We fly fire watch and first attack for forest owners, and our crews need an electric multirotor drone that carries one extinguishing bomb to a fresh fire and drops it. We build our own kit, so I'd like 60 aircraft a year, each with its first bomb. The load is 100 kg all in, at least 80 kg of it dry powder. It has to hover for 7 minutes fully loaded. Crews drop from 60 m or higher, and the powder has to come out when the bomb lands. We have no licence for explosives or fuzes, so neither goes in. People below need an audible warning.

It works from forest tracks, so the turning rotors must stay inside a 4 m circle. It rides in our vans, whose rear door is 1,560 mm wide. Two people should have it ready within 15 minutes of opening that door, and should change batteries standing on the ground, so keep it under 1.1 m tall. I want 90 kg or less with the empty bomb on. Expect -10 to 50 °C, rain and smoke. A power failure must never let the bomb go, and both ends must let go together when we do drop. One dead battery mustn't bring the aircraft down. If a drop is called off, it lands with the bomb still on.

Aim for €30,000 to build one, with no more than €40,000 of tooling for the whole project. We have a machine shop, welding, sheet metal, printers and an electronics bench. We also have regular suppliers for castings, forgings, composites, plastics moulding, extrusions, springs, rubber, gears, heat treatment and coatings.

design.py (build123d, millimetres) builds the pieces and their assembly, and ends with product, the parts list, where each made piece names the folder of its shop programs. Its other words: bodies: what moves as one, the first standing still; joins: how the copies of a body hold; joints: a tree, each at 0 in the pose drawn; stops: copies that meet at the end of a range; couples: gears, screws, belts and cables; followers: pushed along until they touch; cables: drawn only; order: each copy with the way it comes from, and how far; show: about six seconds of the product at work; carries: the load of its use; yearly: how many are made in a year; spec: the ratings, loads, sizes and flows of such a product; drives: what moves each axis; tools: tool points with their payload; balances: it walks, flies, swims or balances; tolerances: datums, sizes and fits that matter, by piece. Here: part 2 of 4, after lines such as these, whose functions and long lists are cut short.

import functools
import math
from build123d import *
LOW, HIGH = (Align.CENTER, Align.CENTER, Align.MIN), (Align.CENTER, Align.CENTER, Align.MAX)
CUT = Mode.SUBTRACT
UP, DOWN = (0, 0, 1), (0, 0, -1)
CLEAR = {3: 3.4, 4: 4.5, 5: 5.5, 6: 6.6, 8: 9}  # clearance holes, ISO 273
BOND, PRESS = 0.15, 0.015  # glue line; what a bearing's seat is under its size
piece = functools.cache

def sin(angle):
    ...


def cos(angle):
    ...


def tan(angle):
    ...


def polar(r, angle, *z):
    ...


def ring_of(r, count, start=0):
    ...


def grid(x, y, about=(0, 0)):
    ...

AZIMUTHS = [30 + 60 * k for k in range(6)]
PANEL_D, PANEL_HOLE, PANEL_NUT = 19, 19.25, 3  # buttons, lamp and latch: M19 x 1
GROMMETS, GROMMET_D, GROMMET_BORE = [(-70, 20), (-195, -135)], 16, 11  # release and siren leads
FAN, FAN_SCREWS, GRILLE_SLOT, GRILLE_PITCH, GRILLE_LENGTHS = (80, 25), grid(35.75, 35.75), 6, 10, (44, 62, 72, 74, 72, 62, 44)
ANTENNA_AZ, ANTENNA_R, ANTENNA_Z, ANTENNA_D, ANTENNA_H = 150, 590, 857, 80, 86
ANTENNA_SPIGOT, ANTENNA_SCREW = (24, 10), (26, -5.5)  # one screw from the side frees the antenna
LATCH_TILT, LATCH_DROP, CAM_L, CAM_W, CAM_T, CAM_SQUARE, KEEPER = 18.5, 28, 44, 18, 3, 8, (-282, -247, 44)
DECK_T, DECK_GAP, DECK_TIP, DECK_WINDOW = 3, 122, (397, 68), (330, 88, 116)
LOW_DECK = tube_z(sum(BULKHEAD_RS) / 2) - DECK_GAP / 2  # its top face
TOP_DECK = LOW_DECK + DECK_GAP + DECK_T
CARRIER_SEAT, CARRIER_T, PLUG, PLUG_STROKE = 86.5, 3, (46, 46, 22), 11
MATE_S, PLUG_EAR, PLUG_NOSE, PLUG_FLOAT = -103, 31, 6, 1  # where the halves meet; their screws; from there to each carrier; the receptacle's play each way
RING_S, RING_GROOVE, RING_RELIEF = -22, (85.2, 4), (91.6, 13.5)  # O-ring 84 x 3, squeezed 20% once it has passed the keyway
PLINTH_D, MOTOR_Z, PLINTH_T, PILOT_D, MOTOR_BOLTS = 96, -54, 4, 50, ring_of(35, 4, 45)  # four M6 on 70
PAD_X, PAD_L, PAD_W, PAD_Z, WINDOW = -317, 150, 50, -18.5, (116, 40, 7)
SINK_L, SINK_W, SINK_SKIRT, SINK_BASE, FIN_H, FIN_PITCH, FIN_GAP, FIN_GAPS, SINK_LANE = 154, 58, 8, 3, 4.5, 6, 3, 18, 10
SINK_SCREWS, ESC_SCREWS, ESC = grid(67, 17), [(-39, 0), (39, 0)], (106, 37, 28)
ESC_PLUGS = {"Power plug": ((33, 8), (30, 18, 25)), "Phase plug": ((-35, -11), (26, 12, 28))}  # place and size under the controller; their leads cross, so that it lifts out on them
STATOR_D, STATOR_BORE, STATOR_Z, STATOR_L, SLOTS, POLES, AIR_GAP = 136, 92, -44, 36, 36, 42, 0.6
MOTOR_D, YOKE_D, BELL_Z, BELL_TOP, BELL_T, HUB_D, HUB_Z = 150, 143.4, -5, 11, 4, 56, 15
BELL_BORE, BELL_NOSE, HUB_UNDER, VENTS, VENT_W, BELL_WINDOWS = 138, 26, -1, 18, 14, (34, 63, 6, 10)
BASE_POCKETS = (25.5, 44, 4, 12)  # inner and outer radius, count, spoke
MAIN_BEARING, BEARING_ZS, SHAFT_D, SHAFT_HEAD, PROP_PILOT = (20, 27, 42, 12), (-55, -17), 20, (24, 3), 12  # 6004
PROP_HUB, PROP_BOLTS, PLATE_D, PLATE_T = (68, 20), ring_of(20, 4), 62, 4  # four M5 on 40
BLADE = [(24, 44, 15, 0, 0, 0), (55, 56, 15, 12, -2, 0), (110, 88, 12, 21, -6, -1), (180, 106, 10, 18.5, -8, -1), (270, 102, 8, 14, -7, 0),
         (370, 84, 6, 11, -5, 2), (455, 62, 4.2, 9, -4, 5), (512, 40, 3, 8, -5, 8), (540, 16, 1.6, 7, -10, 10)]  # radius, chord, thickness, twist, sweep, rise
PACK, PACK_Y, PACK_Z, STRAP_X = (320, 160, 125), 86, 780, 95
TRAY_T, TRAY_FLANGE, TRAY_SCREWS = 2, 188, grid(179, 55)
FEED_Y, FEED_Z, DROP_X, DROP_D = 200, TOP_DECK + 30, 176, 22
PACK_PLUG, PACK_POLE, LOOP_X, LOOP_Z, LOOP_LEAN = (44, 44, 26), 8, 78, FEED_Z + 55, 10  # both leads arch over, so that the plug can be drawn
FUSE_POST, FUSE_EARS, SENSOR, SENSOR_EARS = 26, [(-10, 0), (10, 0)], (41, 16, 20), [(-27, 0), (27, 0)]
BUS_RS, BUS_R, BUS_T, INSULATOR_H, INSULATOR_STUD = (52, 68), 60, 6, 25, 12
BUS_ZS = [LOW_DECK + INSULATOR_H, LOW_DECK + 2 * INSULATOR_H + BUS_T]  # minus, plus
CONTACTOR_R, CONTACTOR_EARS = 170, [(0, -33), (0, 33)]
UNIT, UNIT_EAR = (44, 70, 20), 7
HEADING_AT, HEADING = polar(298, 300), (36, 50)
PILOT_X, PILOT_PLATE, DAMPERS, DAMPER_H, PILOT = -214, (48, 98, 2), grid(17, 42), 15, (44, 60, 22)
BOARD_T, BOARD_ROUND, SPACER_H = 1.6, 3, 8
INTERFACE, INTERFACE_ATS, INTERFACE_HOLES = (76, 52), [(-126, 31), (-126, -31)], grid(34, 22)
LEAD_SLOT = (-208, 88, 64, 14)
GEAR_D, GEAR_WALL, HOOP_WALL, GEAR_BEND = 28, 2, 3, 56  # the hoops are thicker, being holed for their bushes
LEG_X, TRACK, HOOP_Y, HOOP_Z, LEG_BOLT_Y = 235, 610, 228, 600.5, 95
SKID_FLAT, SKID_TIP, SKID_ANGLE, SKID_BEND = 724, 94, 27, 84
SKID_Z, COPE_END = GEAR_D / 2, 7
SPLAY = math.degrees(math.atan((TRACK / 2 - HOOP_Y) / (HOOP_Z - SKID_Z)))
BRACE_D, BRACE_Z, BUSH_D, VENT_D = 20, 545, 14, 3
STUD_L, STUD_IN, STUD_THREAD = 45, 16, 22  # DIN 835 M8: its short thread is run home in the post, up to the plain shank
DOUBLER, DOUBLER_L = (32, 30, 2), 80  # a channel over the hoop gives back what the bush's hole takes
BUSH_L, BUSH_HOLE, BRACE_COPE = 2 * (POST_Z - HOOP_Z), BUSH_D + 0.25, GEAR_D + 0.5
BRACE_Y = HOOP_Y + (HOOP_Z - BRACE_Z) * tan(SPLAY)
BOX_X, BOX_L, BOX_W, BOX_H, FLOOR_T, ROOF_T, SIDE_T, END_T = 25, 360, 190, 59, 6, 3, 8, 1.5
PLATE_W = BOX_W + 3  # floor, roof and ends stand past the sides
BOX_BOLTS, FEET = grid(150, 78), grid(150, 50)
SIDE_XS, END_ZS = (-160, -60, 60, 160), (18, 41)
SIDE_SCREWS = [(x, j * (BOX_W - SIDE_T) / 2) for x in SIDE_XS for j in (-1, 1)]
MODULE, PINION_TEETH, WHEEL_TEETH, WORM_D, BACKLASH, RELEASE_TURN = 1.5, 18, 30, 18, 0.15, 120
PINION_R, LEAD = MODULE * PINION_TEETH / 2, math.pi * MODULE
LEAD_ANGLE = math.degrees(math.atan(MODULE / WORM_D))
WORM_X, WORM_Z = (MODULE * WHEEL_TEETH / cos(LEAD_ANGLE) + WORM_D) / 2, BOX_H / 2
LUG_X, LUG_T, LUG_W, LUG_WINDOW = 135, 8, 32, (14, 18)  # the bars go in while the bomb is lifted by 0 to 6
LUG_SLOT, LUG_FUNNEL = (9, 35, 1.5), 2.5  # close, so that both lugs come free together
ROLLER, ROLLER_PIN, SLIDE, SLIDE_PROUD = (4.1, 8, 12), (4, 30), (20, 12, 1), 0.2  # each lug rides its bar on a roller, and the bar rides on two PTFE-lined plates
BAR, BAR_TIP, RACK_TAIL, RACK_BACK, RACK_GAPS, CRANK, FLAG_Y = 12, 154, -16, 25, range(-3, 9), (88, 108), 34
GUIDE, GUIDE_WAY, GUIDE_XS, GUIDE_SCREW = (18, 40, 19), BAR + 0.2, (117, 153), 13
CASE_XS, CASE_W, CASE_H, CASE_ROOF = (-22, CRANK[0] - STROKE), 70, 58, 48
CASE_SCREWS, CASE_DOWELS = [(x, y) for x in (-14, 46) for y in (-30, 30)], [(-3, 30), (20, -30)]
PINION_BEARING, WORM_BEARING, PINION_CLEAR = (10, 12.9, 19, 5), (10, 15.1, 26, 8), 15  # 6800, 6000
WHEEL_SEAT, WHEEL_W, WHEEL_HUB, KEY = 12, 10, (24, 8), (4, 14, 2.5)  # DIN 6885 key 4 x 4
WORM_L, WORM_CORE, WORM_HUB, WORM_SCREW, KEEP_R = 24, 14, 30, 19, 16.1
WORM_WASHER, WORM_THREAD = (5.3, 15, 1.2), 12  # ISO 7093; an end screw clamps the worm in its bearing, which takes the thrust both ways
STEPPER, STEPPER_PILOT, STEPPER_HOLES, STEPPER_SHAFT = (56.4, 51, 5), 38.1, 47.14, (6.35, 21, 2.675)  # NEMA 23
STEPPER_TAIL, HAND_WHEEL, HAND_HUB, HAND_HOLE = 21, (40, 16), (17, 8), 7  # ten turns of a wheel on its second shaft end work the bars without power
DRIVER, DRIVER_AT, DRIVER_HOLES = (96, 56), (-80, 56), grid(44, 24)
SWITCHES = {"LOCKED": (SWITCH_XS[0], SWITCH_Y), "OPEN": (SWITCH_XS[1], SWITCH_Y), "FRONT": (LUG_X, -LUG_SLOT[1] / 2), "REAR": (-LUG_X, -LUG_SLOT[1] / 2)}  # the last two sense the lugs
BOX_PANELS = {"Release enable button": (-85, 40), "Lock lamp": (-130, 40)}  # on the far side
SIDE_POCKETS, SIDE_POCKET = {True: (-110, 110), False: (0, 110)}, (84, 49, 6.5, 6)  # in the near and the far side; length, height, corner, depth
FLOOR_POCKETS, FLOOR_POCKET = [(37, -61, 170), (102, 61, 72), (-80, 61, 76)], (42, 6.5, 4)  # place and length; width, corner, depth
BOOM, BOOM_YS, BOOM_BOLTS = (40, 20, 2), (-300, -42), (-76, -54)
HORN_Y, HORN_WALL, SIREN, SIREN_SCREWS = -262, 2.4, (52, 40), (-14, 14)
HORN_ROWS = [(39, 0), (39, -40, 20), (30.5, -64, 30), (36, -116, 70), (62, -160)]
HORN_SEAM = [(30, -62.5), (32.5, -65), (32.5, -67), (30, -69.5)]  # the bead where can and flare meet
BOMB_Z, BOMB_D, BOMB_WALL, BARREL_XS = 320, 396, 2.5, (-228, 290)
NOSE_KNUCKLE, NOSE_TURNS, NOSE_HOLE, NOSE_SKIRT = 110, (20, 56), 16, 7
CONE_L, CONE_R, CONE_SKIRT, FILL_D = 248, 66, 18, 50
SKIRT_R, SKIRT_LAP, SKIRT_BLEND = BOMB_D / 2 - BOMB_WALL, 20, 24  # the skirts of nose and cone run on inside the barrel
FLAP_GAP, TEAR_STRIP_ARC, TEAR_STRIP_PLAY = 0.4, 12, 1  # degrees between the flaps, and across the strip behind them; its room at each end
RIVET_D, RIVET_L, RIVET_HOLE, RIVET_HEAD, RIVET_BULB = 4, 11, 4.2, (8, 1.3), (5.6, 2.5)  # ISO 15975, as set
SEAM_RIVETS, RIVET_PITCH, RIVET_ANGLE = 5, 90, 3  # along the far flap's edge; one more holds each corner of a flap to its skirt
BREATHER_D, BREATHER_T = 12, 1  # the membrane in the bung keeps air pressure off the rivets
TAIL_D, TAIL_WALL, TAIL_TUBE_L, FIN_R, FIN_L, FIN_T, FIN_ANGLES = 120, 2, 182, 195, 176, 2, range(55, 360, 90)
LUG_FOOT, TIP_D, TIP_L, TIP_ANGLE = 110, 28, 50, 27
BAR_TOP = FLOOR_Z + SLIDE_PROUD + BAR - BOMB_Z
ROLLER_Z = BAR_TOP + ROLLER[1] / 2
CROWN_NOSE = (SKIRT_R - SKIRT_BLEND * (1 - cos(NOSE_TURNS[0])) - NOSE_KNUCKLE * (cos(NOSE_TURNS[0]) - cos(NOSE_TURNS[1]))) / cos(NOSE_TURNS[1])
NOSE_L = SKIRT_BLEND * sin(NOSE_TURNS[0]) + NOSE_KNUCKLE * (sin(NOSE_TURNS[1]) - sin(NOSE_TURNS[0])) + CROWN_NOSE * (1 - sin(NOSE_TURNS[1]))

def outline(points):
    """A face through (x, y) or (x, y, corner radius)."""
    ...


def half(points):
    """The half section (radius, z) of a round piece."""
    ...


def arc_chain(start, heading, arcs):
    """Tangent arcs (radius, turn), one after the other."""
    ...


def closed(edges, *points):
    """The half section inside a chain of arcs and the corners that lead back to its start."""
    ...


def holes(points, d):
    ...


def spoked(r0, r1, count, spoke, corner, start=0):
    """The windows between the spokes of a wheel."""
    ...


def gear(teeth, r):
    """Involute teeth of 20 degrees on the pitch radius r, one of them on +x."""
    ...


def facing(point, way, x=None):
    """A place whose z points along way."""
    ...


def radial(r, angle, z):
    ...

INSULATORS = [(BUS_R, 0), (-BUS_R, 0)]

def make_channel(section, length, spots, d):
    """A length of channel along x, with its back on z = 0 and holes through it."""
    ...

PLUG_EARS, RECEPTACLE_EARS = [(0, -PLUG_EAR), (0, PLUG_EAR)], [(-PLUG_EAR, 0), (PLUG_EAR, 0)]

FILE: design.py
FINS_L, SINK_WAY, SINK_ROUND = (FIN_GAPS + 1) * FIN_PITCH - FIN_GAP, PAD_W + 1.5, 2


@piece
def make_heat_sink():
    with BuildPart() as p:
        with BuildSketch(Plane.XY.offset(-SINK_SKIRT)):
            RectangleRounded(SINK_L, SINK_W, SINK_ROUND)
        extrude(amount=SINK_SKIRT + SINK_BASE)
        Box(SINK_L, SINK_WAY, SINK_SKIRT, align=HIGH, mode=CUT)
        with BuildSketch(Plane.XY.offset(SINK_BASE)):
            with GridLocations(FIN_PITCH, 0, FIN_GAPS + 1, 1):
                Rectangle(FIN_PITCH - FIN_GAP, SINK_W)
            Rectangle(SINK_L, SINK_LANE, mode=CUT)
        extrude(amount=FIN_H)
        extrude(holes(SINK_SCREWS + ESC_SCREWS, CLEAR[4]), SINK_BASE, mode=CUT)
    return p.part


# ================================================================ motor
BASE_END, BASE_TOP = BEARING_ZS[0] - 2, STATOR_Z + STATOR_L - 2
BASE_FOOT = [(PILOT_D / 2 - 0.55, BASE_END), (PILOT_D / 2 - 0.05, BASE_END + 0.5), (PILOT_D / 2 - 0.05, MOTOR_Z), (PLINTH_D / 2, MOTOR_Z), (PLINTH_D / 2, STATOR_Z)]
BASE_HEAD = [(STATOR_BORE / 2 - 0.03, STATOR_Z), (STATOR_BORE / 2 - 0.03, BASE_TOP - 0.8), (STATOR_BORE / 2 - 0.83, BASE_TOP), (PILOT_D / 2, BASE_TOP), (PILOT_D / 2, BELL_Z)]
BASE_SEAT, BASE_WAIST, BASE_SHOULDER = (MAIN_BEARING[2] - PRESS) / 2, 18.5, BEARING_ZS[0] + MAIN_BEARING[3] + 0.1
BASE_BORES = [(BASE_SEAT + 0.5, BASE_END), (BASE_SEAT, BASE_END + 0.5), (BASE_SEAT, BASE_SHOULDER), (BASE_WAIST, BASE_SHOULDER),
              (BASE_WAIST, BEARING_ZS[1]), (BASE_SEAT, BEARING_ZS[1]), (BASE_SEAT, BELL_Z - 0.5), (BASE_SEAT + 0.5, BELL_Z)]
BASE_THREAD = 15


def base_pockets():
    return spoked(*BASE_POCKETS, 6.5, 45)


def bell_windows():
    return spoked(*BELL_WINDOWS, 6.5)


@piece
def make_motor_base():
    with BuildPart() as p:
        revolve(half(BASE_FOOT + BASE_HEAD + BASE_BORES[::-1]), Axis.Z)
        extrude(base_pockets(), MOTOR_Z, dir=UP, mode=CUT)
        extrude(Plane.XY.offset(MOTOR_Z) * holes(MOTOR_BOLTS, 6), BASE_THREAD, mode=CUT)
        extrude(holes(MOTOR_BOLTS, 5), MOTOR_Z, mode=CUT)
    return p.part


BELL_UNDER = [(YOKE_D / 2 - 0.53, BELL_Z), (YOKE_D / 2 - 0.03, BELL_Z + 0.5), (YOKE_D / 2 - 0.03, 0), (MOTOR_D / 2, 0)]
BELL_OVER = [(MOTOR_D / 2, BELL_TOP - 1), (MOTOR_D / 2 - 1, BELL_TOP), (HUB_D / 2, BELL_TOP), (HUB_D / 2, HUB_Z)]
BELL_SEAT, SHAFT_NECK = SHAFT_D / 2 - 0.02, HUB_Z - SHAFT_HEAD[1] - 0.2  # shrunk on the shaft
BELL_BORES = [(SHAFT_HEAD[0] / 2 + 0.25, HUB_Z), (SHAFT_HEAD[0] / 2 + 0.25, SHAFT_NECK), (BELL_SEAT + 0.5, SHAFT_NECK), (BELL_SEAT, SHAFT_NECK - 0.5), (BELL_SEAT, BELL_Z)]
BELL_CEILING = BELL_TOP - BELL_T


@piece
def make_motor_bell():
    with BuildPart() as p:
        revolve(half(BELL_UNDER + BELL_OVER + BELL_BORES), Axis.Z)
        revolve(half([(BELL_NOSE / 2, BELL_Z), (BELL_NOSE / 2, HUB_UNDER), (HUB_D / 2, HUB_UNDER), (HUB_D / 2, BELL_CEILING), (BELL_BORE / 2, BELL_CEILING), (BELL_BORE / 2, BELL_Z)]), Axis.Z, mode=CUT)
        with Locations((0, 0, BELL_CEILING)), PolarLocations(BELL_BORE / 2, VENTS):
            Box(20, VENT_W, 20, align=HIGH, mode=CUT)  # the posts between the vents pump the cooling air
        extrude(bell_windows(), HUB_Z, dir=UP, mode=CUT)
        extrude(holes(PROP_BOLTS, 5), HUB_Z, both=True, mode=CUT)
    return p.part


SHAFT_END, SHAFT_THREAD = BEARING_ZS[0] + 0.5, 18
SHAFT_LOWER = [(SHAFT_D / 2 - 0.5, SHAFT_END), (SHAFT_D / 2 + 0.005, SHAFT_END + 0.5), (SHAFT_D / 2 + 0.005, SHAFT_NECK), (SHAFT_HEAD[0] / 2, SHAFT_NECK)]  # 20 k5
SHAFT_UPPER = [(SHAFT_HEAD[0] / 2, HUB_Z - 0.2), (PROP_PILOT / 2 - 0.03, HUB_Z - 0.2), (PROP_PILOT / 2 - 0.03, HUB_Z + PROP_HUB[1] + 2), (PROP_PILOT / 2 - 1, HUB_Z + PROP_HUB[1] + 3)]


@piece
def make_motor_shaft():
    with BuildPart() as p:
        revolve(half([(0, SHAFT_END), *SHAFT_LOWER, *SHAFT_UPPER, (0, SHAFT_UPPER[-1][1])]), Axis.Z)
        with Locations((0, 0, SHAFT_END)):
            Cylinder(4, SHAFT_THREAD, align=LOW, mode=CUT)
            Cylinder(6.8 / 2, SHAFT_THREAD + 5, align=LOW, mode=CUT)
    return p.part


SPACER = (20.2, 25, BEARING_ZS[1] - BEARING_ZS[0] - MAIN_BEARING[3])


@piece
def make_ring(bore, outside, length):
    with BuildPart() as p:
        Cylinder(outside / 2, length, align=LOW)
        Hole(bore / 2)
    return p.part


def make_bearing_spacer():
    return make_ring(*SPACER)


@piece
def make_propeller_plate():
    with BuildPart() as p:
        Cylinder(PLATE_D / 2, PLATE_T, align=LOW)
        Hole(PROP_PILOT / 2 + 0.25)
        with Locations(PROP_BOLTS):
            Hole(CLEAR[5] / 2)
    return p.part


@piece
def make_stator():
    with BuildPart() as p:
        with BuildSketch():
            Circle(STATOR_D / 2)
            with PolarLocations(STATOR_D / 2 - 8, SLOTS, 180 / SLOTS):
                Rectangle(20, 2, mode=CUT)
            Circle(STATOR_BORE / 2, mode=CUT)
        extrude(amount=STATOR_L)
        with BuildSketch(Plane.XY.offset(-5)):
            with PolarLocations(STATOR_D / 2 - 10, SLOTS):
                Rectangle(14, 6.6)
        extrude(amount=STATOR_L + 10)  # end windings
    return p.part


@piece
def make_magnet_ring():
    inner = STATOR_D / 2 + AIR_GAP
    with BuildPart() as p:
        with BuildSketch(Plane.XY.offset(STATOR_Z)):
            Circle(YOKE_D / 2 + 1)
            Circle(inner, mode=CUT)
            with PolarLocations(inner, POLES):
                Rectangle(5, 2, mode=CUT)
        extrude(amount=STATOR_L)
        add(make_ring(YOKE_D, MOTOR_D, 2 - STATOR_Z).moved(Pos(0, 0, STATOR_Z - 2)))
    return p.part


def airfoil(r, chord, thick, twist, sweep_back, rise, hand):
    stations = (1, 0.75, 0.5, 0.28, 0.12, 0.03)
    points = []
    for side, t in [(1, t) for t in stations] + [(0, 0)] + [(-1, t) for t in stations[::-1]]:
        h = thick * (1.4845 * math.sqrt(t) - 0.63 * t - 1.758 * t ** 2 + 1.4215 * t ** 3 - 0.5075 * t ** 4) + 0.3 * t  # NACA four-digit
        u, v = chord * (0.5 - t), side * h + chord * (0.12 * t * (1 - t) - 0.02) * min(r / 150, 1)
        points.append((r, hand * (sweep_back + u * cos(twist) - v * sin(twist)), PROP_HUB[1] / 2 + rise + u * sin(twist) + v * cos(twist)))
    return Wire([Edge.make_spline(points, parameters=list(range(len(points)))), Edge.make_line(points[-1], points[0])])


@piece
def make_propeller(hand):
    """Hand 1 turns anticlockwise seen from above."""
    blade = Solid.make_loft([airfoil(*row, hand) for row in BLADE])
    with BuildPart() as p:
        Cylinder(PROP_HUB[0] / 2, PROP_HUB[1], align=LOW)
        add([blade, blade.rotate(Axis.Z, 180)])
        extrude(holes(PROP_BOLTS, CLEAR[5]) + holes([(0, 0)], PROP_PILOT), PROP_HUB[1], mode=CUT)
    return p.part


# ================================================================ supply and avionics
TRAY_DEPTH, TRAY_X = TOP_DECK - PACK_Z, PACK[0] / 2 + 1
TRAY_WINDOWS, TRAY_ROUND = [(0, 120, 100), (-128, 30, 100), (128, 30, 100)], 10


@piece
def make_battery_tray():
    x, t, h, f = TRAY_X, TRAY_T, TRAY_DEPTH, TRAY_FLANGE
    right = [(x + t, -t, 2 * t), (x + t, h, t), (f, h), (f, h + t), (x, h + t, 2 * t), (x, 0, t)]
    with BuildPart() as p:
        extrude(Plane.XZ * outline(right + [(-u, *rest) for u, *rest in right[::-1]]), PACK[1] / 2, both=True)
        with BuildSketch():
            for at, length, width in TRAY_WINDOWS:
                with Locations((at, 0)):
                    RectangleRounded(length, width, TRAY_ROUND)
            add(holes(TRAY_SCREWS, CLEAR[3]))
        extrude(amount=h + t, both=True, mode=CUT)
    return p.part


BUS_TAPS = [polar(BUS_R, a) for a in range(30, 360, 30) if a != 180]


@piece
def make_bus_ring():
    with BuildPart() as p:
        Cylinder(BUS_RS[1], BUS_T, align=LOW)
        Hole(BUS_RS[0])
        extrude(holes(BUS_TAPS, 6) + holes(INSULATORS, CLEAR[6]), BUS_T, mode=CUT)
    return p.part


@piece
def make_controller_plate():
    with BuildPart() as p:
        with BuildSketch():
            RectangleRounded(*PILOT_PLATE[:2], 7)
            add(holes(DAMPERS, CLEAR[3]), mode=CUT)
        extrude(amount=PILOT_PLATE[2])
    return p.part


@piece
def make_board(size, spots):
    with BuildPart() as p:
        with BuildSketch():
            RectangleRounded(*size, BOARD_ROUND)
            add(holes(spots, 3.2), mode=CUT)
        extrude(amount=BOARD_T)
    return p.part


def make_interface_board():
    return make_board(INTERFACE, tuple(INTERFACE_HOLES))


def make_release_board():
    return make_board(DRIVER, tuple(DRIVER_HOLES))


# ================================================================ landing gear
def bent_tube(points, radius, wall):
    with BuildPart() as p:
        with BuildLine() as path:
            FilletPolyline(*points, radius=radius)
        with BuildSketch(Plane(Vector(points[0]), z_dir=Vector(points[1]) - Vector(points[0]))):
            Circle(GEAR_D / 2)
            Circle(GEAR_D / 2 - wall, mode=CUT)
        sweep(path=path.line)
    return p.part


LEG_END = (TRACK / 2 - COPE_END * sin(SPLAY), SKID_Z - HOOP_Z + COPE_END * cos(SPLAY))
HOOP_PATH = [(0, -LEG_END[0], LEG_END[1]), (0, -HOOP_Y, 0), (0, HOOP_Y, 0), (0, *LEG_END)]
SKID_END = (SKID_FLAT / 2 + SKID_TIP * cos(SKID_ANGLE), 0, SKID_TIP * sin(SKID_ANGLE))
SKID_PATH = [(-SKID_END[0], *SKID_END[1:]), (-SKID_FLAT / 2, 0, 0), (SKID_FLAT / 2, 0, 0), SKID_END]
HOOP_VENTS = [(0, y) for y in (-50, 0, 50)]  # for welding


@piece
def make_leg_hoop():
    with BuildPart() as p:
        add(bent_tube(HOOP_PATH, GEAR_BEND, HOOP_WALL))
        extrude(Plane.YZ * holes([(j * TRACK / 2, SKID_Z - HOOP_Z) for j in (-1, 1)], GEAR_D), GEAR_D, both=True, mode=CUT)  # coped to the skids
        extrude(holes([(0, -LEG_BOLT_Y), (0, LEG_BOLT_Y)], BUSH_HOLE), GEAR_D, both=True, mode=CUT)
        extrude(holes(HOOP_VENTS, VENT_D), -GEAR_D, mode=CUT)
    return p.part


@piece
def make_skid():
    return bent_tube(SKID_PATH, SKID_BEND, GEAR_WALL)


BRACE_END = BRACE_Y - 10


@piece
def make_leg_brace():
    with BuildPart() as p:
        Cylinder(BRACE_D / 2, 2 * BRACE_END, rotation=(90, 0, 0))
        Cylinder(BRACE_D / 2 - GEAR_WALL, 2 * BRACE_END, rotation=(90, 0, 0), mode=CUT)
        with Locations([Location((0, j * BRACE_Y, 0), (j * SPLAY, 0, 0)) for j in (-1, 1)]):
            Cylinder(BRACE_COPE / 2, 60, mode=CUT)
        Cylinder(VENT_D / 2, BRACE_D, align=HIGH, mode=CUT)
    return p.part


def make_leg_bush():
    return make_ring(CLEAR[8], BUSH_D, BUSH_L)


def make_leg_doubler():
    return make_channel(DOUBLER, DOUBLER_L, ((0, 0),), BUSH_HOLE)


# ================================================================ release
GUIDE_SPOTS = [(i * x, j * GUIDE_SCREW) for i in (1, -1) for x in GUIDE_XS for j in (-1, 1)]
SWITCH_HOLES = [(0, -13), (0, -22)]
SWITCH_SPOTS = [(x + u, y + v) for x, y in SWITCHES.values() for u, v in SWITCH_HOLES]
LUG_SPOTS, SLIDE_BED = [(LUG_X, 0), (-LUG_X, 0)], (LUG_SLOT[0] + 2 * SLIDE[0] + 4, SLIDE[1] + 0.2, 2)
DRIVER_SPOTS = [(DRIVER_AT[0] + x, DRIVER_AT[1] + y) for x, y in DRIVER_HOLES]
FLOOR_TAPS = {3: SWITCH_SPOTS + DRIVER_SPOTS, 5: GUIDE_SPOTS, 8: FEET}
FLOOR_HOLES = {CLEAR[4]: SIDE_SCREWS, CLEAR[5]: CASE_SCREWS, CLEAR[8]: BOX_BOLTS}
BOX_LEAD = (GROMMETS[0][0] - BOX_X, GROMMETS[0][1])


def floor_blank():
    with BuildSketch() as s:
        Rectangle(BOX_L, PLATE_W)
        add(holes(BOX_BOLTS, CLEAR[8]), mode=CUT)
    return s.sketch


def floor_pockets():
    with BuildSketch() as s:
        for x, y, length in FLOOR_POCKETS:
            with Locations((x, y)):
                RectangleRounded(length, *FLOOR_POCKET[:2])
    return s.sketch


@piece
def make_release_floor():
    with BuildPart() as p:
        extrude(floor_blank(), FLOOR_T, dir=DOWN)
        extrude(floor_pockets(), FLOOR_POCKET[2], dir=DOWN, mode=CUT)
        for size, depth in ((LUG_SLOT, FLOOR_T), (SLIDE_BED, SLIDE[2] - SLIDE_PROUD)):
            with BuildSketch(), Locations(LUG_SPOTS):
                RectangleRounded(*size)
            extrude(amount=-depth, mode=CUT)
        chamfer([e for e in p.edges().group_by(Axis.Z)[0] if abs(abs(e.center().X) - LUG_X) < LUG_SLOT[0] and abs(e.center().Y) < LUG_SLOT[1]], LUG_FUNNEL)
        for d, points in [*FLOOR_TAPS.items(), *FLOOR_HOLES.items(), (4, CASE_DOWELS), (PINION_CLEAR, [(0, 0)])]:
            extrude(holes(points, d), -FLOOR_T, mode=CUT)
        Cylinder((PINION_BEARING[2] - PRESS) / 2, PINION_BEARING[3], align=HIGH, mode=CUT)
    return p.part


@piece
def make_release_roof():
    with BuildPart() as p:
        Box(BOX_L, PLATE_W, ROOF_T, align=LOW)
        for points, d in ((SIDE_SCREWS + [(0, y) for y in BOOM_BOLTS], CLEAR[4]), (BOX_BOLTS, CLEAR[8]), ([BOX_LEAD], GROMMET_D)):
            extrude(holes(points, d), ROOF_T, mode=CUT)
    return p.part


def make_box_sleeve():
    """Carries a release bolt's clamping force from floor to roof."""
    return make_ring(CLEAR[8], BUSH_D, BOX_H)


SIDE_THREAD = 10


def side_blank(near):
    """The near side lets the horn's boom out; the far side carries the enable button and the lamp, and lets the stepper's shaft out."""
    with BuildSketch() as s:
        Rectangle(BOX_L, BOX_H, align=LOW[1:])
        if near:
            with Locations((0, BOX_H)):
                Rectangle(BOOM[0] + 0.6, 2 * BOOM[1] + 0.6, mode=CUT)
        else:
            add(holes(BOX_PANELS.values(), PANEL_HOLE) + holes([(WORM_X, WORM_Z)], HAND_HOLE), mode=CUT)
    return s.sketch


def side_pockets(near):
    with BuildSketch() as s, Locations([(x, BOX_H / 2) for x in SIDE_POCKETS[near]]):
        RectangleRounded(*SIDE_POCKET[:3])
    return s.sketch


@piece
def make_release_side(near):
    with BuildPart() as p:
        extrude(side_blank(near), SIDE_T / 2, both=True)
        inward = -1 if near else 1
        extrude(Pos(0, 0, inward * SIDE_T / 2) * side_pockets(near), -inward * SIDE_POCKET[3], dir=UP, mode=CUT)
        with Locations(side_holes()):
            Cylinder(2, SIDE_THREAD, align=HIGH, mode=CUT)
            Cylinder(3.3 / 2, SIDE_THREAD + 2, align=HIGH, mode=CUT)
    return p.part


def side_holes():
    return ([facing((x, y, 0), (0, way, 0)) for x in SIDE_XS for y, way in ((0, -1), (BOX_H, 1))]
            + [facing((i * BOX_L / 2, y, 0), (i, 0, 0)) for i in (-1, 1) for y in END_ZS])


def make_near_side():
    return make_release_side(True)


def make_far_side():
    return make_release_side(False)


END_SCREWS = [(j * (BOX_W - SIDE_T) / 2, z) for j in (-1, 1) for z in END_ZS]


@piece
def make_release_end():
    with BuildPart() as p:
        with BuildSketch():
            with Locations((0, (BOX_H + ROOF_T - FLOOR_T) / 2)):
                RectangleRounded(PLATE_W, BOX_H + ROOF_T + FLOOR_T, 2)
            add(holes(END_SCREWS, CLEAR[4]), mode=CUT)
        extrude(amount=END_T)
    return p.part


def bar_blank():
    y, tips = BAR / 2, PINION_R - MODULE
    return outline([(RACK_TAIL, tips), (CRANK[0], tips, 4.5), (CRANK[0], -y), (BAR_TIP - 2, -y), (BAR_TIP, 2 - y), (BAR_TIP, y - 2), (BAR_TIP - 2, y), (CRANK[1] - 4.5, y, 4.4),
                    (CRANK[1] - 4.5, y + 9, 4.4), (CRANK[1], y + 9), (CRANK[1], FLAG_Y), (CRANK[0], FLAG_Y), (CRANK[0], RACK_BACK, 4.5), (RACK_TAIL, RACK_BACK)])


def tooth_gap(pitch_line, way):
    """A gap of the basic rack: (along, across); the gap's floor lies toward way from the pitch line."""
    wide = (LEAD / 2 + BACKLASH) / 2
    return [(i * (wide - depth * tan(20)), pitch_line + way * depth) for i, depth in ((-1, -1.2 * MODULE), (-1, 1.25 * MODULE), (1, 1.25 * MODULE), (1, -1.2 * MODULE))]


@piece
def make_release_bar():
    with BuildPart() as p:
        with BuildSketch():
            add(bar_blank())
            with Locations([((k + 0.5) * LEAD, 0) for k in RACK_GAPS]):
                add(outline(tooth_gap(PINION_R, 1)), mode=CUT)
        extrude(amount=BAR, dir=UP)
    return p.part


@piece
def make_bar_guide():
    with BuildPart() as p:
        Box(*GUIDE, align=LOW)
        Box(GUIDE[0], GUIDE_WAY, GUIDE_WAY + SLIDE_PROUD, align=LOW, mode=CUT)
        with Locations((0, -GUIDE_SCREW), (0, GUIDE_SCREW)):
            Hole(CLEAR[5] / 2)
    return p.part


STEPPER_SPOTS = grid(STEPPER_HOLES / 2, STEPPER_HOLES / 2, (WORM_X, WORM_Z))
KEEP_SPOTS = [(WORM_X + i * KEEP_R, WORM_Z) for i in (-1, 1)]
CASE_THREAD, CASE_ROOM, CASE_MOUTH, DOWEL_DEPTH = 12, 2 * RACK_BACK + 0.3, 4.5, 8
WORM_BORES = [(STEPPER_PILOT + 0.1, 2), (24, CASE_W)]  # across and deep, from the stepper's side

def case_mouth():
    """The lead-in that clears the root of the bar's flag."""
    x, y = CASE_XS[1], CASE_ROOM / 2
    return outline([(x - CASE_MOUTH, -y), (x, -y - CASE_MOUTH), (x, y + CASE_MOUTH), (x - CASE_MOUTH, y)])


@piece
def make_gear_case():
    """Bridges the racks and backs them; carries the top bearing, the stepper and the worm's bearing."""
    with BuildPart() as p:
        with Locations((sum(CASE_XS) / 2, 0)):
            Box(CASE_XS[1] - CASE_XS[0], CASE_W, CASE_H, align=LOW)
        Box(200, CASE_ROOM, CASE_ROOF, align=LOW, mode=CUT)
        extrude(case_mouth(), CASE_ROOF, dir=UP, mode=CUT)
        Cylinder((PINION_BEARING[2] - PRESS) / 2, CASE_ROOF + PINION_BEARING[3], align=LOW, mode=CUT)
        Hole(PINION_CLEAR / 2)
        for points, d, depth in ((CASE_SCREWS, 5, CASE_THREAD), (CASE_SCREWS, 4.2, CASE_THREAD + 1.6), (CASE_DOWELS, 4, DOWEL_DEPTH)):
            extrude(holes(points, d), depth, mode=CUT)
        motor_side, far_side = Plane.XZ.offset(-CASE_W / 2), Plane.XZ.offset(CASE_W / 2)
        for d, depth in WORM_BORES:
            extrude(motor_side * holes([(WORM_X, WORM_Z)], d), depth, mode=CUT)
        for d, depth in ((4, SIDE_THREAD), (3.3, SIDE_THREAD + 1.4)):
            extrude(motor_side * holes(STEPPER_SPOTS, d), depth, mode=CUT)
        extrude(far_side * holes([(WORM_X, WORM_Z)], WORM_BEARING[2] - PRESS), -WORM_BEARING[3], mode=CUT)
        extrude(far_side * holes(KEEP_SPOTS, 4), -12, mode=CUT)
    return p.part


WHEEL_Z = WORM_Z - WHEEL_W / 2 - WHEEL_HUB[1]
JOURNAL = PINION_BEARING[0] / 2 + 0.003
PINION_LOWER = [(JOURNAL - 0.4, -4.8), (JOURNAL, -4.4), (JOURNAL, 0), (6.2, 0), (6.2, 1), (PINION_R + MODULE, 1)]
PINION_UPPER = [(PINION_R + MODULE, 1 + BAR), (8, 1 + BAR), (8, WHEEL_Z), (WHEEL_SEAT / 2 - 0.015, WHEEL_Z), (WHEEL_SEAT / 2 - 0.015, CASE_ROOF - 0.6), (WHEEL_SEAT / 2 - 0.3, CASE_ROOF - 0.3),
                (JOURNAL, CASE_ROOF - 0.3), (JOURNAL, CASE_ROOF + 4.4), (JOURNAL - 0.4, CASE_ROOF + 4.8)]
KEY_Z = WHEEL_Z + 2 + KEY[1] / 2


@piece
def make_pinion_shaft():
    with BuildPart() as p:
        revolve(half([(0, PINION_LOWER[0][1]), *PINION_LOWER[:-1], (6.2, 1 + BAR), *PINION_UPPER[1:], (0, PINION_UPPER[-1][1])]), Axis.Z)
        extrude(Plane.XY.offset(1) * gear(PINION_TEETH, PINION_R), BAR, dir=UP)
        with BuildSketch(Plane((WHEEL_SEAT / 2 - KEY[2], 0, KEY_Z), x_dir=UP, z_dir=(1, 0, 0))):
            SlotOverall(KEY[1], KEY[0])
        extrude(amount=KEY[2], mode=CUT)
    return p.part


WHEEL_R = WORM_X - WORM_D / 2
KEYWAY_R = WHEEL_SEAT / 2 + 1.8


@piece
def make_worm_wheel():
    twist = math.degrees(WHEEL_W * tan(LEAD_ANGLE) / WHEEL_R)
    with BuildPart() as p:
        add(Solid.extrude_linear_with_rotation(Pos(0, 0, WHEEL_HUB[1]) * gear(WHEEL_TEETH, WHEEL_R).rotate(Axis.Z, -twist / 2), (0, 0, WHEEL_HUB[1]), (0, 0, WHEEL_W), twist))
        Cylinder(WHEEL_HUB[0] / 2, WHEEL_HUB[1], align=LOW)
        Hole(WHEEL_SEAT / 2)
        with Locations((KEYWAY_R / 2, 0)):
            Box(KEYWAY_R, KEY[0] + 0.03, 60, mode=CUT)
        with Locations(radial(WHEEL_HUB[0] / 2, 180, WHEEL_HUB[1] / 2)):
            Cylinder(2, 16, mode=CUT)
    return p.part


WORM_SEAT, WORM_BORE, WORM_BEVEL = -CASE_W / 2, 17, 3.5
WORM_END, WORM_SHOULDER = WORM_SEAT + 0.5, WORM_SEAT + WORM_BEARING[3]  # the journal ends inside the ring, so that the washer clamps
WORM_OUTSIDE = [(WORM_BEARING[0] / 2 - 0.4, WORM_END), (WORM_BEARING[0] / 2 - 0.01, WORM_END + 0.4), (WORM_BEARING[0] / 2 - 0.01, WORM_SHOULDER),
                (WORM_CORE / 2, WORM_SHOULDER), (WORM_CORE / 2, -WORM_L / 2), (WORM_D / 2 + MODULE, WORM_BEVEL - WORM_L / 2), (WORM_D / 2 + MODULE, WORM_L / 2 - WORM_BEVEL), (WORM_CORE / 2, WORM_L / 2), (WORM_CORE / 2, WORM_HUB)]


@piece
def make_worm():
    """Single start, right-handed; its lead angle is under 5 degrees, so it holds the bars without power."""
    turn = Edge.make_helix(LEAD, LEAD, WORM_D / 2)
    groove = Solid.sweep(half([(r, z) for z, r in tooth_gap(WORM_D / 2, -1)]), turn, is_frenet=True)
    with BuildPart() as p:
        revolve(half([(0, WORM_END), *WORM_OUTSIDE, (0, WORM_HUB)]), Axis.Z)
        for k in range(-3, 3):
            add(groove.moved(Pos(0, 0, k * LEAD)), mode=CUT)
        with Locations((0, 0, WORM_HUB)):
            Cylinder(STEPPER_SHAFT[0] / 2, WORM_BORE, align=HIGH, mode=CUT)
        with Locations((0, 0, WORM_END)):
            Cylinder(2.5, WORM_THREAD, align=LOW, mode=CUT)
            Cylinder(4.2 / 2, WORM_THREAD + 3, align=LOW, mode=CUT)
        with Locations(radial(WORM_CORE / 2, 180, WORM_SCREW)):
            Cylinder(2, 12, mode=CUT)
    return p.part


BOOM_HOLES = [(0, y) for y in (*BOOM_BOLTS, *(HORN_Y + y for y in SIREN_SCREWS))]


@piece
def make_horn_boom():
    w, h, t = BOOM
    with BuildPart() as p:
        with BuildSketch(Plane.XZ.offset(-BOOM_YS[1])):
            Rectangle(w, h)
            Rectangle(w - 2 * t, h - 2 * t, mode=CUT)
        extrude(amount=BOOM_YS[1] - BOOM_YS[0])
        extrude(holes(BOOM_HOLES, CLEAR[4]), h, both=True, mode=CUT)
    return p.part


HORN_TOP, HORN_LEAD_Z = 4, -36


@piece
def make_horn():
    inside = [(r - HORN_WALL * (1.15 if k == len(HORN_ROWS) - 1 else 1), min(z, -HORN_TOP), *blend) for k, (r, z, *blend) in enumerate(HORN_ROWS)]
    with BuildPart() as p:
        revolve(half([(0, 0), *HORN_ROWS, *inside[::-1], (0, -HORN_TOP)]), Axis.Z)
        revolve(half(HORN_SEAM), Axis.Z)
        extrude(holes([(0, y) for y in SIREN_SCREWS], CLEAR[4]), -HORN_TOP, mode=CUT)
        with Locations(radial(HORN_ROWS[0][0], 180, HORN_LEAD_Z)):
            Cylinder(3, 10, mode=CUT)
    return p.part


# ================================================================ bomb
def corner_spots(z):
    """The rivets of both flaps on one skirt."""
    return [radial(BOMB_D / 2, a, z) for a in (RIVET_ANGLE, -RIVET_ANGLE)]


def nose_arcs(wall):
    a, b = NOSE_TURNS
    return arc_chain((SKIRT_R - wall, NOSE_SKIRT), 90, [(SKIRT_BLEND - wall, a), (NOSE_KNUCKLE - wall, b - a), (CROWN_NOSE - wall, 90 - b)])


@piece
def make_bomb_nose():
    outer, inner = nose_arcs(0), nose_arcs(BOMB_WALL)
    with BuildPart() as p:
        revolve(closed(outer, (0, -SKIRT_LAP), (SKIRT_R, -SKIRT_LAP)), Axis.Z)
        revolve(closed(inner, (0, -SKIRT_LAP), (SKIRT_R - BOMB_WALL, -SKIRT_LAP)), Axis.Z, mode=CUT)
        Hole(NOSE_HOLE / 2)
        with Locations(corner_spots(-SKIRT_LAP / 2)):
            Hole(RIVET_HOLE / 2, RIVET_L)
    return p.part


def cone_rows(wall):
    """From the flat end to the rim."""
    r = SKIRT_R
    lean = math.degrees(math.atan((r - CONE_R) / (CONE_L - CONE_SKIRT)))
    return [(CONE_R - wall * tan(45 - lean / 2), wall, 9 - wall), (r - wall, CONE_L - CONE_SKIRT + wall * tan(lean / 2), SKIRT_BLEND - wall), (r - wall, CONE_L + SKIRT_LAP)]


@piece
def make_bomb_cone():
    with BuildPart() as p:
        revolve(half([(FILL_D / 2, 0), *cone_rows(0), *cone_rows(BOMB_WALL)[::-1], (FILL_D / 2, BOMB_WALL)]), Axis.Z)
        with Locations(corner_spots(CONE_L + SKIRT_LAP / 2)):
            Hole(RIVET_HOLE / 2, RIVET_L)
    return p.part


BARREL_L = BARREL_XS[1] - BARREL_XS[0]
TEAR_STRIP_ZS = (SKIRT_LAP + TEAR_STRIP_PLAY, BARREL_L - SKIRT_LAP - TEAR_STRIP_PLAY)
SEAM_SPOTS = [radial(BOMB_D / 2, RIVET_ANGLE, BARREL_L / 2 + (k - (SEAM_RIVETS - 1) / 2) * RIVET_PITCH) for k in range(SEAM_RIVETS)]
RIVET_SPOTS = SEAM_SPOTS + corner_spots(SKIRT_LAP / 2) + corner_spots(BARREL_L - SKIRT_LAP / 2)


def wall_section(r, z0, z1):
    return half([(r - BOMB_WALL, z0), (r, z0), (r, z1), (r - BOMB_WALL, z1)])


@piece
def make_bomb_barrel():
    with BuildPart() as p:
        revolve(Rot(0, 0, FLAP_GAP / 2) * wall_section(BOMB_D / 2, 0, BARREL_L), Axis.Z, 360 - FLAP_GAP)
        with Locations(RIVET_SPOTS):
            Hole(RIVET_HOLE / 2, RIVET_L)
    return p.part


@piece
def make_tear_strip():
    """Backs the barrel's seam: welded to the near flap, riveted to the far one."""
    with BuildPart() as p:
        revolve(Rot(0, 0, -TEAR_STRIP_ARC / 2) * wall_section(SKIRT_R, *TEAR_STRIP_ZS), Axis.Z, TEAR_STRIP_ARC)
        with Locations(SEAM_SPOTS):
            Hole(RIVET_HOLE / 2, RIVET_L)
    return p.part


def make_tail_tube():
    return make_ring(TAIL_D - 2 * TAIL_WALL, TAIL_D, TAIL_TUBE_L)


@piece
def make_bomb_fin():
    with BuildPart() as p:
        extrude(outline([(0, 0), (FIN_L, 0), (FIN_L, FIN_R - TAIL_D / 2, 2), (0, FIN_R - TAIL_D / 2, 2)]), FIN_T / 2, both=True)
    return p.part


@piece
def make_bomb_lug():
    """A saddle on the barrel, with the window in which a release bar passes under the roller; its origin is on the bomb's axis."""
    r, w, foot = BOMB_D / 2, LUG_W / 2, LUG_FOOT / 2
    toe = math.sqrt(r ** 2 - foot ** 2)
    sill, lintel = BAR_TOP - LUG_WINDOW[1], BAR_TOP + ROLLER[1] + 1
    right = [(foot, toe - 2), (foot, toe + 6), (w, r + 16, 10), (w, lintel + 7, 8)]
    with BuildPart() as p:
        with BuildSketch():
            add(outline(right + [(-x, *rest) for x, *rest in right[::-1]]))
            Circle(r, mode=CUT)
            with Locations((0, (sill + lintel) / 2)):
                RectangleRounded(LUG_WINDOW[0], lintel - sill, 0.8, mode=CUT)
        extrude(amount=LUG_T / 2, both=True)
        extrude(Plane.YZ * holes([(ROLLER_Z, 0)], ROLLER_PIN[0]), w, both=True, mode=CUT)
    return p.part


NOSE_END = NOSE_SKIRT + NOSE_L


@piece
def make_safety_cap():
    """The red cap that closes the nose."""
    with BuildPart() as p:
        with Locations(Location((-5, 0, 0), (0, -TIP_ANGLE, 0))):
            Cylinder(TIP_D / 2, 2 * TIP_L)
        split(bisect_by=Plane.XY)
        fillet(p.edges().sort_by(Axis.Z)[-1], 2)
        Cylinder(NOSE_HOLE / 2 - BOND, BOMB_WALL + 0.2, align=HIGH)
    return p.part


@piece
def make_powder():
    wall, beside = BOMB_WALL + 0.3, TEAR_STRIP_ARC / 2 + 1
    nose = [Pos(0, CONE_L + BARREL_L) * e for e in nose_arcs(wall)]
    with BuildPart() as p:
        revolve(closed(nose, (0, CONE_L), (SKIRT_R - wall, CONE_L)), Axis.Z)
        revolve(half([(0, wall), *cone_rows(wall), (0, CONE_L + SKIRT_LAP)]), Axis.Z)
        revolve(Location((0, 0, CONE_L), beside) * wall_section(BOMB_D / 2 - wall, *TEAR_STRIP_ZS), Axis.Z, 360 - 2 * beside)
        Cylinder(FILL_D / 2 + 4, 7, align=LOW, mode=CUT)
        with Locations((0, 0, CONE_L)), Locations(RIVET_SPOTS):
            Hole(RIVET_D, RIVET_L + 1)
    return p.part


# ================================================================ bought parts
CAP_HEADS = {3: (5.5, 2.5), 4: (7, 3), 5: (8.5, 4), 6: (10, 5), 8: (13, 6)}  # ISO 4762: head, key
BUTTON_HEADS = {3: (5.7, 2), 4: (7.6, 2.5), 6: (10.5, 4)}  # ISO 7380
NUTS = {4: (7, 3.2, 5), 5: (8, 4.7, 6.2), 6: (10, 5.2, 7), 8: (13, 6.8, 9)}  # ISO 10511: flats, hexagon, height


def hexagon(flats):
    return outline(ring_of(flats / 2 / cos(30), 6))


@piece
def make_cap_screw(d, length):
    with BuildPart() as p:
        revolve(half([(0, -length), (0.4 * d, -length), (d / 2, 0.1 * d - length), (d / 2, 0), (CAP_HEADS[d][0] / 2, 0), (CAP_HEADS[d][0] / 2, 0.9 * d), (CAP_HEADS[d][0] / 2 - 0.1 * d, d), (0, d)]), Axis.Z)
        extrude(Pos(0, 0, d) * hexagon(CAP_HEADS[d][1]), -0.55 * d, mode=CUT)
    return p.part


@piece
def make_button_screw(d, length):
    r, h = BUTTON_HEADS[d][0] / 2, 0.55 * d
    with BuildPart() as p:
        revolve(half([(0, -length), (0.4 * d, -length), (d / 2, 0.1 * d - length), (d / 2, 0), (r, 0), (r, 0.15 * h), (0.8 * r, 0.62 * h), (0.42 * r, h), (0, h)]), Axis.Z)
        extrude(Pos(0, 0, h) * hexagon(BUTTON_HEADS[d][1]), -0.6 * h, mode=CUT)
    return p.part


@piece
def make_set_screw(length):
    with BuildPart() as p:
        revolve(half([(0, -length), (1.5, -length), (2, 0.5 - length), (2, 0), (0, 0)]), Axis.Z)
        extrude(hexagon(2), -1.6, mode=CUT)
    return p.part


@piece
def make_nut(d, flats, hexagon_h, height):
    with BuildPart() as p:
        extrude(hexagon(flats), hexagon_h)
        Cylinder(0.47 * flats, height, align=LOW)
        Hole(d / 2)
    return p.part


@piece
def make_stud():
    with BuildPart() as p:
        with Locations((0, 0, -STUD_IN)):
            Cylinder(4, STUD_IN + STUD_L, align=LOW)
        chamfer(p.edges().filter_by(GeomType.CIRCLE), 0.6)
    return p.part


@piece
def make_dowel(d, length):
    with BuildPart() as p:
        Cylinder(d / 2, length, align=LOW)
        chamfer(p.edges().filter_by(GeomType.CIRCLE), d / 10)
    return p.part


@piece
def make_inner_ring(bearing):
    bore, inner, outside, width = bearing
    with BuildPart() as p:
        revolve(half([(bore / 2, 0, 0.3), (inner / 2, 0), (inner / 2, width), (bore / 2, width, 0.3)]), Axis.Z)
    return p.part


@piece
def make_outer_ring(bearing):
    bore, inner, outside, width = bearing
    race = inner / 2 + 0.62 * (outside - inner) / 2
    with BuildPart() as p:
        revolve(half([(inner / 2 + 0.05, 0.3), (race, 0.3), (race, 0), (outside / 2, 0, 0.3), (outside / 2, width, 0.3), (race, width), (race, width - 0.3), (inner / 2 + 0.05, width - 0.3)]), Axis.Z)
    return p.part


@piece
def make_spigot_seal():
    with BuildPart() as p:
        Torus(RING_GROOVE[0] / 2 + 1.2, 1.5)
    return p.part


@piece
def make_spacer(d, across, height, stud, hexagonal=False):
    """A pillar with a stud below and a tapped hole above: insulator, damper or board spacer."""
    with BuildPart() as p:
        extrude(hexagon(across) if hexagonal else holes([(0, 0)], across), height)
        Cylinder(d / 2, stud, align=HIGH)
        with Locations((0, 0, height)):
            Cylinder(d / 2, min(2 * d, height - 2), align=HIGH, mode=CUT)
    return p.part


POLE_X, SIGNAL_Y = 11, 16


@piece
def make_arm_connector(pins):
    """Blind-mate halves with two power contacts and a signal insert, whose tapers gather 2 mm; they meet at z = 0. The receptacle floats on the bushes in its ears."""
    way, ears = (1, PLUG_EARS) if pins else (-1, RECEPTACLE_EARS)
    tip = 0.25 - PLUG_STROKE
    contact = [(0, 0.25), (5, 0.25), (5, tip + 2.5), (3.8, tip), (0, tip)] if pins else [(0, 0), (6.1, 0), (5.1, -2), (5.1, tip - 1), (0, tip - 1)]
    with BuildPart() as p:
        with BuildSketch(Plane.XY.offset(0.25 * way)):
            RectangleRounded(*PLUG[:2], 8)
        extrude(amount=way * PLUG[2])
        with BuildSketch(Plane.XY.offset(PLUG_NOSE * way)):
            SlotCenterToCenter(2 * PLUG_EAR, 12, rotation=90 * pins)
            add(holes(ears, CLEAR[3]), mode=CUT)
        extrude(amount=-way * EAR_T)
        if not pins:
            extrude(Pos(0, 0, EAR_T - PLUG_NOSE) * (holes(ears, 7 + 2 * PLUG_FLOAT) - holes(ears, 7)), 1, dir=DOWN, mode=CUT)
        with Locations((-POLE_X, 0), (POLE_X, 0), (0, SIGNAL_Y)):
            add(revolve(half(contact), Axis.Z, mode=Mode.PRIVATE), mode=Mode.ADD if pins else CUT)
    return p.part


ESC_SOCKET = (4, 8)  # how much smaller than its plug, and how deep


@piece
def make_speed_controller():
    with BuildPart() as p:
        with BuildSketch():
            RectangleRounded(*ESC[:2], 6)
        extrude(amount=-ESC[2])
        extrude(holes(ESC_SCREWS, 4), -8, mode=CUT)
        for at, size in ESC_PLUGS.values():
            with Locations((*at, -ESC[2])):
                Box(size[0] - ESC_SOCKET[0], size[1] - ESC_SOCKET[0], ESC_SOCKET[1] + 1, align=LOW, mode=CUT)
    return p.part


@piece
def make_angle_plug(size):
    with BuildPart() as p:
        Box(*size, align=HIGH)
        chamfer(p.edges().group_by(Axis.Z)[0], 1)
        Box(size[0] - ESC_SOCKET[0] + 0.04, size[1] - ESC_SOCKET[0] + 0.04, ESC_SOCKET[1], align=LOW)
    return p.part


SOCKET_Z = FEED_Z - PACK_Z


@piece
def make_battery():
    with BuildPart() as p:
        Box(*PACK, align=LOW)
        fillet(p.edges(), 5)
        with Locations((0, PACK[1] / 2, SOCKET_Z)):
            Box(36, 24, 18, mode=CUT)  # socket
        with Locations((-PACK[0] / 2, 0, PACK[2] - 25), (PACK[0] / 2, 0, PACK[2] - 25)):
            Box(24, 90, 20, mode=CUT)  # grips
    return p.part


@piece
def make_battery_plug():
    with BuildPart() as p:
        with Locations((0, PACK_PLUG[1] / 2)):
            Box(*PACK_PLUG)
        fillet(p.edges().filter_by(Axis.Y), 4)
        with Locations((0, -5.5)):
            Box(36.04, 11, 18.04)  # its sprung contacts grip in the socket
    return p.part


@piece
def make_strap():
    w, h = PACK[1], PACK[2] + TRAY_T
    with BuildPart() as p:
        with BuildSketch(Plane.YZ):
            with Locations((0, h / 2 - TRAY_T)):
                RectangleRounded(w + 3, h + 3, 1.6)
                Rectangle(w, h, mode=CUT)
        extrude(amount=12.5, both=True)
        with Locations((0, -20, PACK[2] + 1)):
            Box(30, 36, 7, align=LOW)  # cam buckle
    return p.part


FEED_H, EAR_T = FEED_Z - TOP_DECK, 3


@piece
def make_fuse():
    with BuildPart() as p:
        Box(72, 28, EAR_T, align=LOW)
        with Locations((-FUSE_POST, 0), (FUSE_POST, 0)):
            Box(20, 28, FEED_H + 8, align=LOW)  # terminal posts
        with Locations((0, 10, FEED_H)):
            Box(40, 8, 14)  # the link
        extrude(holes(FUSE_EARS, CLEAR[3]), EAR_T, mode=CUT)
    return p.part


@piece
def make_current_sensor():
    """It lies on the deck, over the grommet that the minus lead passes."""
    d, height, window = SENSOR
    with BuildPart() as p:
        with BuildSketch():
            SlotCenterToCenter(2 * SENSOR_EARS[1][0], 12)
            add(holes(SENSOR_EARS, CLEAR[3]), mode=CUT)
        extrude(amount=EAR_T)
        Cylinder(d / 2, height, align=LOW)
        Hole(window / 2)
        Cylinder(DROP_D / 2 + 3, 2, align=LOW, mode=CUT)
    return p.part


LUG_UP = BUS_T + 5.5  # from the underside of a bus ring to its leads


@piece
def make_contactor():
    with BuildPart() as p:
        with BuildSketch():
            SlotOverall(80, 20, rotation=90)
            add(holes(CONTACTOR_EARS, CLEAR[4]), mode=CUT)
        extrude(amount=EAR_T)
        Cylinder(26, 52, align=LOW)
        with Locations((-13, 0), (13, 0)):
            Box(14, 18, BUS_ZS[1] + LUG_UP + 7 - LOW_DECK, align=LOW)  # terminals
    return p.part


@piece
def make_cable_lug():
    with BuildPart() as p:
        with BuildSketch():
            with Locations((4, 0)):
                SlotOverall(24, 15)
            Circle(CLEAR[6] / 2, mode=CUT)
        extrude(amount=3)
        with Locations((23, 0, 5.5)):
            Cylinder(6, 20, rotation=(0, 90, 0))
    return p.part


ARM_FUSE = (20, 32, 64)  # width and length of its body, and its reach from the screw


@piece
def make_arm_fuse():
    """Takes the place of a cable lug on the plus ring; the arm's lead is crimped into its far end."""
    d, length, reach = ARM_FUSE
    with BuildPart() as p:
        with BuildSketch():
            with Locations((4, 0)):
                SlotOverall(24, 15)
            Circle(CLEAR[6] / 2, mode=CUT)
        extrude(amount=3)
        with Locations((12 + length / 2, 0, 5.5)):
            Cylinder(d / 2, length, rotation=(0, 90, 0))
        with Locations((reach - 12, 0, 5.5)):
            Cylinder(6, 24, rotation=(0, 90, 0))
    return p.part


@piece
def make_unit(size):
    """The potted case of a converter, precharger or radio."""
    ear = size[1] / 2 + UNIT_EAR
    with BuildPart() as p:
        with BuildSketch():
            RectangleRounded(size[0], 2 * ear + 12, 4)
            add(holes([(0, -ear), (0, ear)], CLEAR[3]), mode=CUT)
        extrude(amount=EAR_T)
        Box(*size, align=LOW)
    return p.part


@piece
def make_fan():
    size, height = FAN
    with BuildPart() as p:
        with BuildSketch():
            RectangleRounded(size, size, 5)
            Circle(size / 2 - 2, mode=CUT)
            add(holes(FAN_SCREWS, 4), mode=CUT)
        extrude(amount=height)
        with Locations((0, 0, height / 2 + 1)):
            Cylinder(16, height - 2)
            with PolarLocations(26, 7):
                Box(24.6, 18, 1.5, rotation=(50, 0, 0))
    return p.part


@piece
def make_heading_antenna():
    d, height = HEADING
    with BuildPart() as p:
        revolve(half([(0, 0), (d / 2, 0), (d / 2, 8), (d / 2 - 4, height, 5), (0, height)]), Axis.Z)
    return p.part


@piece
def make_flight_controller():
    with BuildPart() as p:
        Box(*PILOT, align=LOW)
        chamfer(p.edges().group_by(Axis.Z)[-1], 2)
    return p.part


@piece
def make_antenna():
    r = ANTENNA_D / 2
    with BuildPart() as p:
        revolve(half([(0, 0), (r - 2, 0), (r + 1, ANTENNA_H - 15), (r - 1, ANTENNA_H - 15), (r - 1, ANTENNA_H, 6), (0, ANTENNA_H)]), Axis.Z)
        Cylinder(ANTENNA_SPIGOT[0] / 2, ANTENNA_SPIGOT[1], align=HIGH)
        with Locations(radial(ANTENNA_SPIGOT[0] / 2, 90, ANTENNA_SCREW[1])):
            Cylinder(1.5, 16, mode=CUT)
    return p.part


PANEL_L = 26


@piece
def make_panel_button(dome=0):
    with BuildPart() as p:
        revolve(half([(0, -PANEL_L), (PANEL_D / 2, -PANEL_L), (PANEL_D / 2, 0), (11, 0), (11, 1), (9, 2), (7.5, 2), (7, 2.5 + dome, 0.4 + dome / 2), (0, 2.5 + dome)]), Axis.Z)
    return p.part


@piece
def make_latch_housing():
    with BuildPart() as p:
        revolve(half([(6.55, -LATCH_DROP + 3), (PANEL_D / 2, -LATCH_DROP + 3), (PANEL_D / 2, 0), (11.5, 0), (10.5, 1.2), (6.55, 1.2)]), Axis.Z)
    return p.part


@piece
def make_latch_plug():
    with BuildPart() as p:
        revolve(half([(0, -LATCH_DROP), (8, -LATCH_DROP), (8, 2.9 - LATCH_DROP), (6.5, 2.9 - LATCH_DROP), (6.5, 1.2), (0, 1.2)]), Axis.Z)
        with Locations((0, 0, -LATCH_DROP)):
            Box(CAM_SQUARE, CAM_SQUARE, CAM_T - 0.2, align=HIGH)
            Cylinder(3, 16, mode=CUT)
        with Locations((0, 0, 1.2)):
            Box(10, 2, 6, mode=CUT)  # coin slot
    return p.part


@piece
def make_grommet(d, wall, bore):
    r = d / 2
    with BuildPart() as p:
        revolve(half([(bore / 2, -1.5), (r + 2, -1.5), (r + 2, 0), (r, 0), (r, wall), (r + 1, wall), (r - 0.5, wall + 2), (bore / 2, wall + 2)]), Axis.Z)
    return p.part


@piece
def make_slot_grommet():
    length, width = LEAD_SLOT[2:]
    with BuildPart() as p:
        for grow, z, height, mode in ((4, -1.5, 1.5, Mode.ADD), (0, 0, DECK_T, Mode.ADD), (1.6, DECK_T, 1.5, Mode.ADD), (-4, -1.5, DECK_T + 3, CUT)):
            with BuildSketch(Plane.XY.offset(z)):
                SlotOverall(length + grow, width + grow)
            extrude(amount=height, mode=mode)
    return p.part


@piece
def make_skid_plug():
    rib = GEAR_D / 2 - GEAR_WALL + 0.3
    with BuildPart() as p:
        revolve(half([(0, 3), (GEAR_D / 2, 3, 2), (GEAR_D / 2, 0), (rib, 0), (rib, -12), (rib - 1, -14), (9, -14), (9, 0), (0, 0)]), Axis.Z)
    return p.part


@piece
def make_stepper():
    """Its face lies on z = 0, its shaft points to -z."""
    size, length, flange = STEPPER
    spots = grid(STEPPER_HOLES / 2, STEPPER_HOLES / 2)
    with BuildPart() as p:
        Box(size, size, length, align=LOW)
        with Locations([(1.1 * x, 1.1 * y, flange) for x, y in spots]):
            Box(14, 14, length, align=LOW, mode=CUT)
        Cylinder(STEPPER_PILOT / 2, 1.6, align=HIGH)
        extrude(holes(spots, 5), flange, mode=CUT)
        Hole(STEPPER_SHAFT[0] / 2 + 0.05)
    return p.part


@piece
def make_stepper_shaft():
    d, length, flat = STEPPER_SHAFT
    with BuildPart() as p:
        with Locations((0, 0, -length)):
            Cylinder(d / 2 - 0.005, length + STEPPER[1] + STEPPER_TAIL, align=LOW)
        with Locations((-flat - 1, 0, -length), (-flat - 1, 0, STEPPER[1] + STEPPER_TAIL - 15)):
            Box(2, d, 15, align=LOW, mode=CUT)
    return p.part


@piece
def make_hand_wheel():
    (d, height), (hub, neck), bore = HAND_WHEEL, HAND_HUB, STEPPER_SHAFT[0] / 2
    with BuildPart() as p:
        revolve(half([(bore, 0), (hub / 2, 0), (hub / 2, neck), (d / 2, neck, 2), (d / 2, height, 2), (0, height), (0, height - 3), (bore, height - 3)]), Axis.Z)
        with Locations(radial(hub / 2, 180, neck / 2)):
            Cylinder(2, hub - 3, mode=CUT)
    return p.part


@piece
def make_slide_plate():
    with BuildPart() as p:
        Box(*SLIDE, align=HIGH)
    return p.part


@piece
def make_key():
    with BuildPart() as p:
        with BuildSketch():
            SlotOverall(KEY[1], KEY[0])
        extrude(amount=KEY[0])
    return p.part


@piece
def make_limit_switch():
    with BuildPart() as p:
        with Locations((0, -13.5)):
            Box(10, 27, 7, align=LOW)
        extrude(holes(SWITCH_HOLES, CLEAR[3]), 7, mode=CUT)
    return p.part


FOOT_BALL, FOOT_L = 11, 44
FOOT_Z = BOMB_Z + math.sqrt((BOMB_D / 2 + FOOT_BALL) ** 2 - FEET[0][1] ** 2)


@piece
def make_steadying_foot():
    with BuildPart() as p:
        Sphere(FOOT_BALL)
        Cylinder(4, FOOT_L, align=LOW)
        extrude(Pos(0, 0, 8) * hexagon(13), 5)
    return p.part


@piece
def make_siren_driver():
    with BuildPart() as p:
        revolve(half([(0, 0), (SIREN[0] / 2, 0), (SIREN[0] / 2, -SIREN[1], 3), (12, -SIREN[1]), (12, -SIREN[1] - 12), (9, -SIREN[1] - 12), (9, -SIREN[1]), (0, -SIREN[1])]), Axis.Z)
        extrude(holes([(0, y) for y in SIREN_SCREWS], 4), -8, mode=CUT)
    return p.part


@piece
def make_fill_bung():
    """Its bead springs out behind the cone's wall."""
    r = FILL_D / 2
    with BuildPart() as p:
        revolve(half([(0, -4), (r + 5, -4), (r + 5, 0), (r, 0), (r, BOMB_WALL), (r + 0.8, BOMB_WALL), (r - 1, 6.5), (0, 6.5)]), Axis.Z)
        Cylinder(BREATHER_D / 2, r, align=HIGH, mode=CUT)
        with Locations((0, 0, BREATHER_T)):
            Cylinder(BREATHER_D / 2, r, align=LOW, mode=CUT)
    return p.part


@piece
def make_shear_rivet():
    r, head, bulb, grip = RIVET_D / 2, RIVET_HEAD[0] / 2, RIVET_BULB[0] / 2, 2 * BOMB_WALL
    with BuildPart() as p:
        revolve(half([(0, -RIVET_L), (r, -RIVET_L, 1), (r, -grip - RIVET_BULB[1]), (bulb, -grip - RIVET_BULB[1] / 2), (bulb, -grip), (r, -grip),
                      (r, 0), (head, 0), (head, RIVET_HEAD[1] / 4), (r, RIVET_HEAD[1]), (0, RIVET_HEAD[1])]), Axis.Z)
    return p.part


# ================================================================ where each copy sits
FLIP = Rot(180, 0, 0)
ARMS = [Rot(0, 0, a) for a in AZIMUTHS]
